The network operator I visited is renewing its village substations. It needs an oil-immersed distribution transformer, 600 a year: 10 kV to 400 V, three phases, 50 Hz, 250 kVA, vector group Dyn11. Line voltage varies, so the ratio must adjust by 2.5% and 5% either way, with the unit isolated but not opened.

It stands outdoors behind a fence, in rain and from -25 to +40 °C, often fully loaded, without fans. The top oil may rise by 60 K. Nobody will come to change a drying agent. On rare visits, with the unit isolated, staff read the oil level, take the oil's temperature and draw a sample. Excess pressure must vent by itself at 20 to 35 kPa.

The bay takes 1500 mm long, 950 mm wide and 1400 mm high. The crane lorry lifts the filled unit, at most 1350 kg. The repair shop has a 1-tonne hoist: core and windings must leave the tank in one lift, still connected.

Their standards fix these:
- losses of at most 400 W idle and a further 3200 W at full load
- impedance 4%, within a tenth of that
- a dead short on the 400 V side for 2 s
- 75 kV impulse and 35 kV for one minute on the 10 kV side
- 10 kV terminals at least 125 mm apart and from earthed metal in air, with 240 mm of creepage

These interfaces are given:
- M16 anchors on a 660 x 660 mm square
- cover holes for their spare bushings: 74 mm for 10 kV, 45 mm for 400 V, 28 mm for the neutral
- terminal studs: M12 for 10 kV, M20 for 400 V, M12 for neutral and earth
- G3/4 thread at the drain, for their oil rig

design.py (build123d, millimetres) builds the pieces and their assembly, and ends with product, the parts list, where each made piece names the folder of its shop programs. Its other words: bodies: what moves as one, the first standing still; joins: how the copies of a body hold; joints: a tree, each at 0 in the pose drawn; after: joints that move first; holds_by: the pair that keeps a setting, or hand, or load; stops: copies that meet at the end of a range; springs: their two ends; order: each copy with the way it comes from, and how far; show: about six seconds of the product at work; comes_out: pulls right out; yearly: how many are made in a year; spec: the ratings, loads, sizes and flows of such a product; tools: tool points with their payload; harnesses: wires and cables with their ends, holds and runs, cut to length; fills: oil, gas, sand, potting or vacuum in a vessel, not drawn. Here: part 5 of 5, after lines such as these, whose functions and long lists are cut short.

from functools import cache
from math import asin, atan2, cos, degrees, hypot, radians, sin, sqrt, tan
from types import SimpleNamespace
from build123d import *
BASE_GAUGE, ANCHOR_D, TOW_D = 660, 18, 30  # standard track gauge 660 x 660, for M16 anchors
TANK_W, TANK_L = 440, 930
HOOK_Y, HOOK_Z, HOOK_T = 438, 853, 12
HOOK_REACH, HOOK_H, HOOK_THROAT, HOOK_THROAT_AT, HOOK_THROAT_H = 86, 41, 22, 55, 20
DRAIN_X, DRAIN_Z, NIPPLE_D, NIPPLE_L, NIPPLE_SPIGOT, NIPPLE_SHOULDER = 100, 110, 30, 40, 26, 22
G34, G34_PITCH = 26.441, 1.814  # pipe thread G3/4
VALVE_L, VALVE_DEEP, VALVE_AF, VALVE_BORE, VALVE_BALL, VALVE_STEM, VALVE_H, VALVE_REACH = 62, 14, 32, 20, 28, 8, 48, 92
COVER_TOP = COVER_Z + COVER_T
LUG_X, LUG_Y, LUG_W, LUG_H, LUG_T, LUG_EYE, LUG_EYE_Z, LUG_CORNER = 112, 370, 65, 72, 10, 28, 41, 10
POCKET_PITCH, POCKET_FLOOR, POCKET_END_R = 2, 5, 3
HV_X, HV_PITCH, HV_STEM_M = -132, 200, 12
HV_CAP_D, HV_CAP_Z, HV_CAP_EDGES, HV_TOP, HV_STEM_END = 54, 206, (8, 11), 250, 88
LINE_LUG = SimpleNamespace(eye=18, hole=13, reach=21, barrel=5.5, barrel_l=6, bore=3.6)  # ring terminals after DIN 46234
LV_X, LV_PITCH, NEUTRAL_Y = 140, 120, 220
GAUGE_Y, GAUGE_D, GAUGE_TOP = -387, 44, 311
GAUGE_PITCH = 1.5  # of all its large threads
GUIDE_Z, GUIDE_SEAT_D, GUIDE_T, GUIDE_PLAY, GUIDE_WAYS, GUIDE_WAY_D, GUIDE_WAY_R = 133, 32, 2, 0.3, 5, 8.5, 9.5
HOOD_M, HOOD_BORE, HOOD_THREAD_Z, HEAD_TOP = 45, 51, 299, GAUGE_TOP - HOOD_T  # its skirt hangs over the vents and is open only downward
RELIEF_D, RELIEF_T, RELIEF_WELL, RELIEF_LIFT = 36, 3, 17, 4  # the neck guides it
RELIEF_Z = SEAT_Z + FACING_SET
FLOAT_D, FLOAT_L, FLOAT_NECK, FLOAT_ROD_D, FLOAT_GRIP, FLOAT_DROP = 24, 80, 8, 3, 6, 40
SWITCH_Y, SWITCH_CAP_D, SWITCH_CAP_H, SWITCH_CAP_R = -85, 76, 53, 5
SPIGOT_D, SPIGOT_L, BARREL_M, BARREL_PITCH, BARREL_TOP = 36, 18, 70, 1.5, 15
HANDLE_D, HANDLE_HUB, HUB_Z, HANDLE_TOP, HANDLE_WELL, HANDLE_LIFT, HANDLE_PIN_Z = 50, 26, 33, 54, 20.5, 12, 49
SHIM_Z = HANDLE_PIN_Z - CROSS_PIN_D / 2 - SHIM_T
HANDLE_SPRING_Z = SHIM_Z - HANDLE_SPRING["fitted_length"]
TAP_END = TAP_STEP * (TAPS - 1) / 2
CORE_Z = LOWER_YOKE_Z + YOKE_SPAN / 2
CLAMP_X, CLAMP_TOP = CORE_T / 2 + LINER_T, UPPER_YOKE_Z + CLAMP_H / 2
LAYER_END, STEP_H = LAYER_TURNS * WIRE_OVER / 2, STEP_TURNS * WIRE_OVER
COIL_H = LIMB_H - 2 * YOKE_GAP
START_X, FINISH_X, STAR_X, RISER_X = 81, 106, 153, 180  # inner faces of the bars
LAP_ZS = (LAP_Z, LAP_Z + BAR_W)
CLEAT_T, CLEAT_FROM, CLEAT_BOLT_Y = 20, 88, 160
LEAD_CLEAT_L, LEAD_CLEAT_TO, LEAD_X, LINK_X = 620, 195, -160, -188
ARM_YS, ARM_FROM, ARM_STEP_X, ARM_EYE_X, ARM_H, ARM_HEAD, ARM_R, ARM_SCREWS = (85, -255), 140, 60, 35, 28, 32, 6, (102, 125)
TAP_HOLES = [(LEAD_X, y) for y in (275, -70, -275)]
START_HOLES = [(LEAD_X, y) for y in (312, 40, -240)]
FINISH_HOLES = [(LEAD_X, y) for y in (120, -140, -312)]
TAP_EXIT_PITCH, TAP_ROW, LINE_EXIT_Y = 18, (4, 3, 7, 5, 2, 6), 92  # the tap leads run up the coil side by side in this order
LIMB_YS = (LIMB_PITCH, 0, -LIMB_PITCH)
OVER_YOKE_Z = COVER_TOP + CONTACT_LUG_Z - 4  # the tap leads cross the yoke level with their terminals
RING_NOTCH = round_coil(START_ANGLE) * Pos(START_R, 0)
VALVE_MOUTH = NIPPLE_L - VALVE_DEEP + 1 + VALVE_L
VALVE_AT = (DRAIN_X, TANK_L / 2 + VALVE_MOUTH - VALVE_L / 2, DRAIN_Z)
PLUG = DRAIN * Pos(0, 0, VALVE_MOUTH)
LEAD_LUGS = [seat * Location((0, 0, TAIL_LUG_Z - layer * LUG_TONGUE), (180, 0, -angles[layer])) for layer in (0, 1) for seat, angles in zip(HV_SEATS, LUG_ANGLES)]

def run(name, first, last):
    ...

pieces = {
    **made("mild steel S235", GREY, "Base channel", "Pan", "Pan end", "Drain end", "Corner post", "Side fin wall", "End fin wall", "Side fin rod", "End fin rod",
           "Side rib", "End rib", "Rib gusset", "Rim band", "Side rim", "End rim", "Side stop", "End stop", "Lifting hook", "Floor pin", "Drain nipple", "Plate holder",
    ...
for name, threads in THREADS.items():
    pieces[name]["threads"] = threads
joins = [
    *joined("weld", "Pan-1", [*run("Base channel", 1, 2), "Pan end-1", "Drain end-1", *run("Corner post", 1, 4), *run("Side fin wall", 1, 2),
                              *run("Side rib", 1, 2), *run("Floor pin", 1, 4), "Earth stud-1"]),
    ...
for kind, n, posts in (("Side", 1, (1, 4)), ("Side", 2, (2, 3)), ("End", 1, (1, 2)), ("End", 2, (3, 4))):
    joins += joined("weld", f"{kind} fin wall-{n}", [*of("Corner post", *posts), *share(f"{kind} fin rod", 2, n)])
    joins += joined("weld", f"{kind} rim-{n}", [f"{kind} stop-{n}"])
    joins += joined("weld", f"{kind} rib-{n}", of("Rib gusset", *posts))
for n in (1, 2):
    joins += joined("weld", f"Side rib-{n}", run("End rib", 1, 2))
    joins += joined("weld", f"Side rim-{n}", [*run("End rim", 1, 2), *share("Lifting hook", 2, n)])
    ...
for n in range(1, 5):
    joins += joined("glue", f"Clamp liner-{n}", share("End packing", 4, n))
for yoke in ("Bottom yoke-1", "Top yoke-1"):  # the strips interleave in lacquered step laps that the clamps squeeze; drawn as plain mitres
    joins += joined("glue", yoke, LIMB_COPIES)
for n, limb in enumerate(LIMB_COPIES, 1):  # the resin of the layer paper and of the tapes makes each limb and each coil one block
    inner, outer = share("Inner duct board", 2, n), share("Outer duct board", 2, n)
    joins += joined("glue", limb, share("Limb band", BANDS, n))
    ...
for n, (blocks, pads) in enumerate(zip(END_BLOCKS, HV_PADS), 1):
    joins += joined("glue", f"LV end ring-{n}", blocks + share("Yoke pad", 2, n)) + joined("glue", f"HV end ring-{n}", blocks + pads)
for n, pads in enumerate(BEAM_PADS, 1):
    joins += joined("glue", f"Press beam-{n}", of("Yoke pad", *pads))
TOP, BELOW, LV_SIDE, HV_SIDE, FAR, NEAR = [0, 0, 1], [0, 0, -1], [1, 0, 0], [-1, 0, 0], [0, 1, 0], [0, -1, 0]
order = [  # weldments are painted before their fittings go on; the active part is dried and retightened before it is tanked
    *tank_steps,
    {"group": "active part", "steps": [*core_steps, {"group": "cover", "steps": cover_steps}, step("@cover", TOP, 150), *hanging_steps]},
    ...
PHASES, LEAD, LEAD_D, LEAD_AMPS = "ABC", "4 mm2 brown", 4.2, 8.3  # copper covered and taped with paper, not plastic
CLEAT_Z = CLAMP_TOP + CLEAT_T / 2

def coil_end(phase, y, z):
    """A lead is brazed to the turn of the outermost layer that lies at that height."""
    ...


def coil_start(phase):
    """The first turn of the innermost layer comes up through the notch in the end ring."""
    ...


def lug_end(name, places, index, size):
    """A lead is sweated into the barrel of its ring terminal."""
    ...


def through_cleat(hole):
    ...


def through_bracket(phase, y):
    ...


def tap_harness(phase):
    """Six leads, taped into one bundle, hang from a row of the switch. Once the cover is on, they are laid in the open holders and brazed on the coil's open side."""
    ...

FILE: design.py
def line_harness(phase):
    """One corner of the delta: the start of its own coil and the finish of the coil before."""
    before, name = (phase - 1) % 3, PHASES[phase]
    start_up, start_on, finish_up, finish_on = LINE_LENGTHS[phase]
    ends = {"start": coil_start(phase), "finish": coil_end(before, -LINE_EXIT_Y, LAYER_END),
            "lug1": lug_end("Lead lug", LEAD_LUGS, phase, LINE_LUG), "lug2": lug_end("Lead lug", LEAD_LUGS, phase + len(PHASES), LINE_LUG)}
    holds = {"bracket1": through_bracket(phase, LINE_EXIT_Y), "bracket2": through_bracket(before, -LINE_EXIT_Y),
             "hole1": through_cleat(START_HOLES[phase]), "hole2": through_cleat(FINISH_HOLES[before])}
    low = [[x, LIMB_YS[phase] + LINE_EXIT_Y, START_LEAD_Z] for x in (RING_NOTCH.position.X, LEAD_X)]  # the start keeps well under the clamp
    link = []
    if phase == 0:  # the long side of the delta is taped along the cleat's keeper
        for i, (y, length) in enumerate(LINK_TAPES):
            holds[f"tape{i}"] = {"by": "tape", "on": "Cleat keeper-1", "at": [LINK_X, y, CLAMP_TOP + CLEAT_T + LEAD_D / 2], "along": FAR, "after": "Cleat keeper-1"}
            link += [length, f"tape{i}"]
        link.insert(1, [*FINISH_HOLES[before], CLAMP_TOP + CLEAT_T + LINK_RISE])
    return {"name": f"Line {name}", "after": "Lead lug-6", "ends": ends, "holds": holds,
            "runs": [{"via": ["start", START_TAIL, *low, "bracket1"], "dressed": True}, ["bracket1", start_up, "hole1", start_on, "lug1"],
                     ["finish", FINISH_TAIL, "bracket2", finish_up, "hole2", *link, finish_on, "lug2"]],
            "wires": [[name, "start.1", "lug1.1", LEAD, LEAD_AMPS], [name, "finish.1", "lug2.1", LEAD, LEAD_AMPS]]}


# Each tap lead is taped to the coil bands that it passes; this much of it is left to the bundle.
TAP_TAILS, TAP_SLACK = {2: 95, 3: 95, 4: 105, 5: 130, 6: 105, 7: 40}, 2
TAP_NECK, ARM_NECK, START_TAIL, FINISH_TAIL = 35, 25, 128, 90
START_LEAD_Z = CORE_Z + COIL_H / 2 + 6
# For each phase: where its tap bundle fans out, which way, the points that it is bent round, and the arm that carries it.
TAP_WAYS = [([ARM_EYE_X, ARM_YS[0] - ARM_NECK, OVER_YOKE_Z], NEAR, [[x, y, OVER_YOKE_Z] for x, y in (TAP_HOLES[0], (-60, TAP_HOLES[0][1]), (ARM_EYE_X, 170))], 1),
            ([*TAP_HOLES[1], CLEAT_Z + ARM_NECK], TOP, [], None),
            ([ARM_EYE_X, ARM_YS[1] + ARM_NECK, OVER_YOKE_Z], FAR, [[x, y, OVER_YOKE_Z] for x, y in (TAP_HOLES[2], (-90, TAP_HOLES[2][1]), (-10, -325), (ARM_EYE_X, -300))], 2)]
TAP_LENGTHS = [(102, 353, (140, 110, 85, 68, 67, 85)), (131, ARM_NECK, (115, 95, 85, 90, 110, 135)), (102, 282, (85, 67, 68, 85, 110, 135))]
LINE_LENGTHS = [(138, 135, 138, 85), (115, 61, 145, 135), (105, 61, 115, 72)]
LINK_RISE, LINK_TAPES = 12, [(-230, 115), (-110, 121), (10, 121), (130, 121)]
harnesses = [lay(phase) for lay in (line_harness, tap_harness) for phase in range(3)]

CAP_OFF = 360 * 90 / BARREL_PITCH
POCKET_OPEN, PLUG_OUT, HOOD_OFF = 360 * 20 / POCKET_PITCH, 360 * 20, 360 * 10 / GAUGE_PITCH
SWITCH_AXIS = {"at": [0, SWITCH_Y, COVER_TOP], "axis": TOP}
GAUGE_AXIS = {"at": [0, GAUGE_Y, COVER_TOP + GUIDE_Z + GUIDE_T], "axis": TOP}

product = {
    "name": "Sealed oil-immersed distribution transformer, 250 kVA, 10/0.4 kV",
    "yearly": 600,
    "pieces": pieces,
    "bodies": {
        "tank": ["Pan-1"],
        "switch cap": ["Switch cap-1"],
        # The bridges also ride up and down on their springs
        "rotor": ["Switch shaft-1", "Handle pin-1", "Spring shim-1", "Rotor pin-1", "Switch rotor-1", *run("Shaft O-ring", 1, 2), *run("Contact bridge", 1, 3), *run("Contact spring", 1, 3)],
        "handle": ["Tap handle-1", "Pointer pin-1"],
        "float": ["Float rod-1", "Float-1", "Marker-1"],
        "relief disc": ["Relief disc-1", "Relief facing-1"],
        "drain lever": ["Drain lever-1"],
        "drain plug": ["Screw plug-1", "Plug gasket-1"],
        "filler cap": ["Relief hood-1"],
        "pocket cap": ["Pocket cap-1"],
    },
    "joins": joins,
    "joints": [
        {"name": "switch cap", "type": "screw", "on": "tank", "moves": "switch cap", **SWITCH_AXIS, "pitch": BARREL_PITCH, "range": [0, CAP_OFF], "comes_out": True},
        {"name": "tap", "type": "hinge", "on": "tank", "moves": "rotor", **SWITCH_AXIS, "range": [-TAP_END, TAP_END],
         "after": {"switch cap": CAP_OFF, "handle lift": HANDLE_LIFT}, "holds_by": ["Pointer pin-1", "Switch body-1"]},
        {"name": "handle lift", "type": "slide", "on": "rotor", "moves": "handle", **SWITCH_AXIS, "range": [0, HANDLE_LIFT], "after": {"switch cap": CAP_OFF}},
        {"name": "oil level", "type": "slide", "on": "tank", "moves": "float", **GAUGE_AXIS, "range": [-FLOAT_DROP, 0], "holds_by": "load"},  # by buoyancy
        {"name": "relief", "type": "slide", "on": "tank", "moves": "relief disc", **GAUGE_AXIS, "range": [0, RELIEF_LIFT], "holds_by": "load"},  # by its spring
        {"name": "drain", "type": "hinge", "on": "tank", "moves": "drain lever", "at": VALVE_AT, "axis": TOP, "range": [0, 90], "holds_by": ["Drain valve-1", "Drain lever-1"]},
        {"name": "drain plug", "type": "screw", "on": "tank", "moves": "drain plug", "at": list(PLUG.position), "axis": FAR, "pitch": G34_PITCH, "range": [0, PLUG_OUT], "comes_out": True},
        {"name": "filler cap", "type": "screw", "on": "tank", "moves": "filler cap", **GAUGE_AXIS, "pitch": GAUGE_PITCH, "range": [0, HOOD_OFF], "comes_out": True},
        {"name": "pocket cap", "type": "screw", "on": "tank", "moves": "pocket cap", "at": [0, -GAUGE_Y, COVER_TOP], "axis": TOP, "pitch": POCKET_PITCH, "range": [0, POCKET_OPEN], "comes_out": True},
    ],
    "stops": [
        *[{"joint": "tap", "at": end, "between": ["Pointer pin-1", "Switch body-1"]} for end in (-TAP_END, TAP_END)],
        {"joint": "handle lift", "at": 0, "between": ["Tap handle-1", "Switch body-1"]},
        {"joint": "handle lift", "at": HANDLE_LIFT, "between": ["Tap handle-1", "Handle pin-1"]},
        {"joint": "oil level", "at": 0, "between": ["Float-1", "Float guide-1"]},
        {"joint": "oil level", "at": -FLOAT_DROP, "between": ["Marker-1", "Float guide-1"]},
        {"joint": "relief", "at": 0, "between": ["Relief facing-1", "Gauge head-1"]},
        {"joint": "relief", "at": RELIEF_LIFT, "between": ["Relief disc-1", "Relief hood-1"]},
    ],
    "springs": [{"copy": "Handle spring-1", "from": ["handle", [0, SWITCH_Y, COVER_TOP + HANDLE_SPRING_Z]], "to": ["rotor", [0, SWITCH_Y, COVER_TOP + SHIM_Z]]},
                {"copy": "Relief spring-1", "from": ["relief disc", [0, GAUGE_Y, COVER_TOP + RELIEF_Z + RELIEF_T]], "to": ["filler cap", [0, GAUGE_Y, COVER_TOP + HEAD_TOP]]}],
    # Filled under vacuum through the drain, topped up through the relief seat, and sealed at the air's pressure with the oil at 45 C. The
    # folds give at root and tip as well as in their flanks, and take up 35 litres of swell a bar. With the mean oil at -25 and 80 C they bear
    # -0.31 and 0.24 bar, or 200 and 156 MPa. The relief valve opens near 95 C, when they bear 0.32 bar and 210 of their 235 MPa
    "fills": [{"in": "Pan-1", "of": "mineral oil", "litres": 256}],
    "order": order,
    "harnesses": harnesses,
    "show": [
        {"move": {"switch cap": CAP_OFF, "pocket cap": POCKET_OPEN, "drain plug": PLUG_OUT, "filler cap": HOOD_OFF}, "seconds": 1.2},
        {"move": {"handle lift": HANDLE_LIFT}, "seconds": 0.3},
        {"move": {"tap": TAP_END}, "seconds": 0.5},
        {"move": {"tap": -TAP_END}, "seconds": 0.8},
        {"move": {"tap": 0}, "seconds": 0.4},
        {"move": {"handle lift": 0}, "seconds": 0.3},
        {"move": {"drain": 90, "oil level": -FLOAT_DROP}, "seconds": 0.8},
        {"move": {"drain": 0, "oil level": 0}, "seconds": 0.7},
        {"move": {"switch cap": 0, "pocket cap": 0, "drain plug": 0, "filler cap": 0}, "seconds": 1},
        {"move": {"relief": RELIEF_LIFT}, "seconds": 0.2},
        {"move": {"relief": 0}, "seconds": 0.2},
    ],
    "spec": {
        "size": [1319, 829, 1234],
        "grams": 1200000,
        # Volts and impulse level are the HV side's; amps and fault current are the LV side's
        "volts": 10000, "amps": 361, "hz": 50, "ka": 9, "bil_kv": 75, "watts_lost": 3600, "cooling": "ONAN", "ip": "IP00",
        "mates": [
            ["Cover-1", "tank hole 24/250", [HV_X, 0, COVER_TOP], TOP], ["HV insulator-2", "bushing 24/250"],  # a 12 kV bushing for the same hole, on three studs
            ["Cover-1", "tank hole 1/630", [LV_X, 0, COVER_TOP], TOP], ["LV insulator-2", "bushing 1/630"],
            ["Cover-1", "tank hole 1/250", [LV_X, NEUTRAL_Y, COVER_TOP], TOP], ["Neutral insulator-1", "bushing 1/250"],
            ["HV stem-2", "stud M12", [HV_X, 0, COVER_TOP + HV_CAP_Z], TOP], ["Earth stud-1", "stud M12"],
            ["Finish bar-2", "bar end 40", [RISER_X, 0, LAP_ZS[1]], LV_SIDE], ["Drain valve-1", "G3/4"], ["Base channel-1", f"holes {BASE_GAUGE}"],
        ],
        "swap": {"pull": TOP, "grip": "Cover lug-1", "release": "cover bolts", "live": False, "tools": True},
        # 0.35 bar is a fault's pressure, past the relief valve's; the fins bear it at 230 MPa. Two hooks or two lugs bear a whole lift.
        "loads": [{"in": "Pan-1", "bar": 0.35}, {"joint": "tap", "newton_metres": 2},
                  {"on": "Lifting hook-1", "newtons": 5900, "way": TOP, "at": [TANK_W / 2 + HOOK_THROAT_AT, -HOOK_Y, HOOK_Z + HOOK_THROAT_H]},
                  {"on": "Cover lug-1", "newtons": 3700, "way": TOP, "at": [-LUG_X, -LUG_Y, COVER_TOP + LUG_EYE_Z + LUG_EYE / 2]}],
        "flows": [{"of": "mineral oil", "bar": 0.35, "in": [DRAIN_X, TANK_L / 2, DRAIN_Z], "out": [DRAIN_X, TANK_L / 2 + VALVE_MOUTH - 2, DRAIN_Z],
                   "open": {"drain": 90, "drain plug": PLUG_OUT}, "shut": {"drain": 0, "drain plug": PLUG_OUT}, "bore": VALVE_BORE}],
    },
}
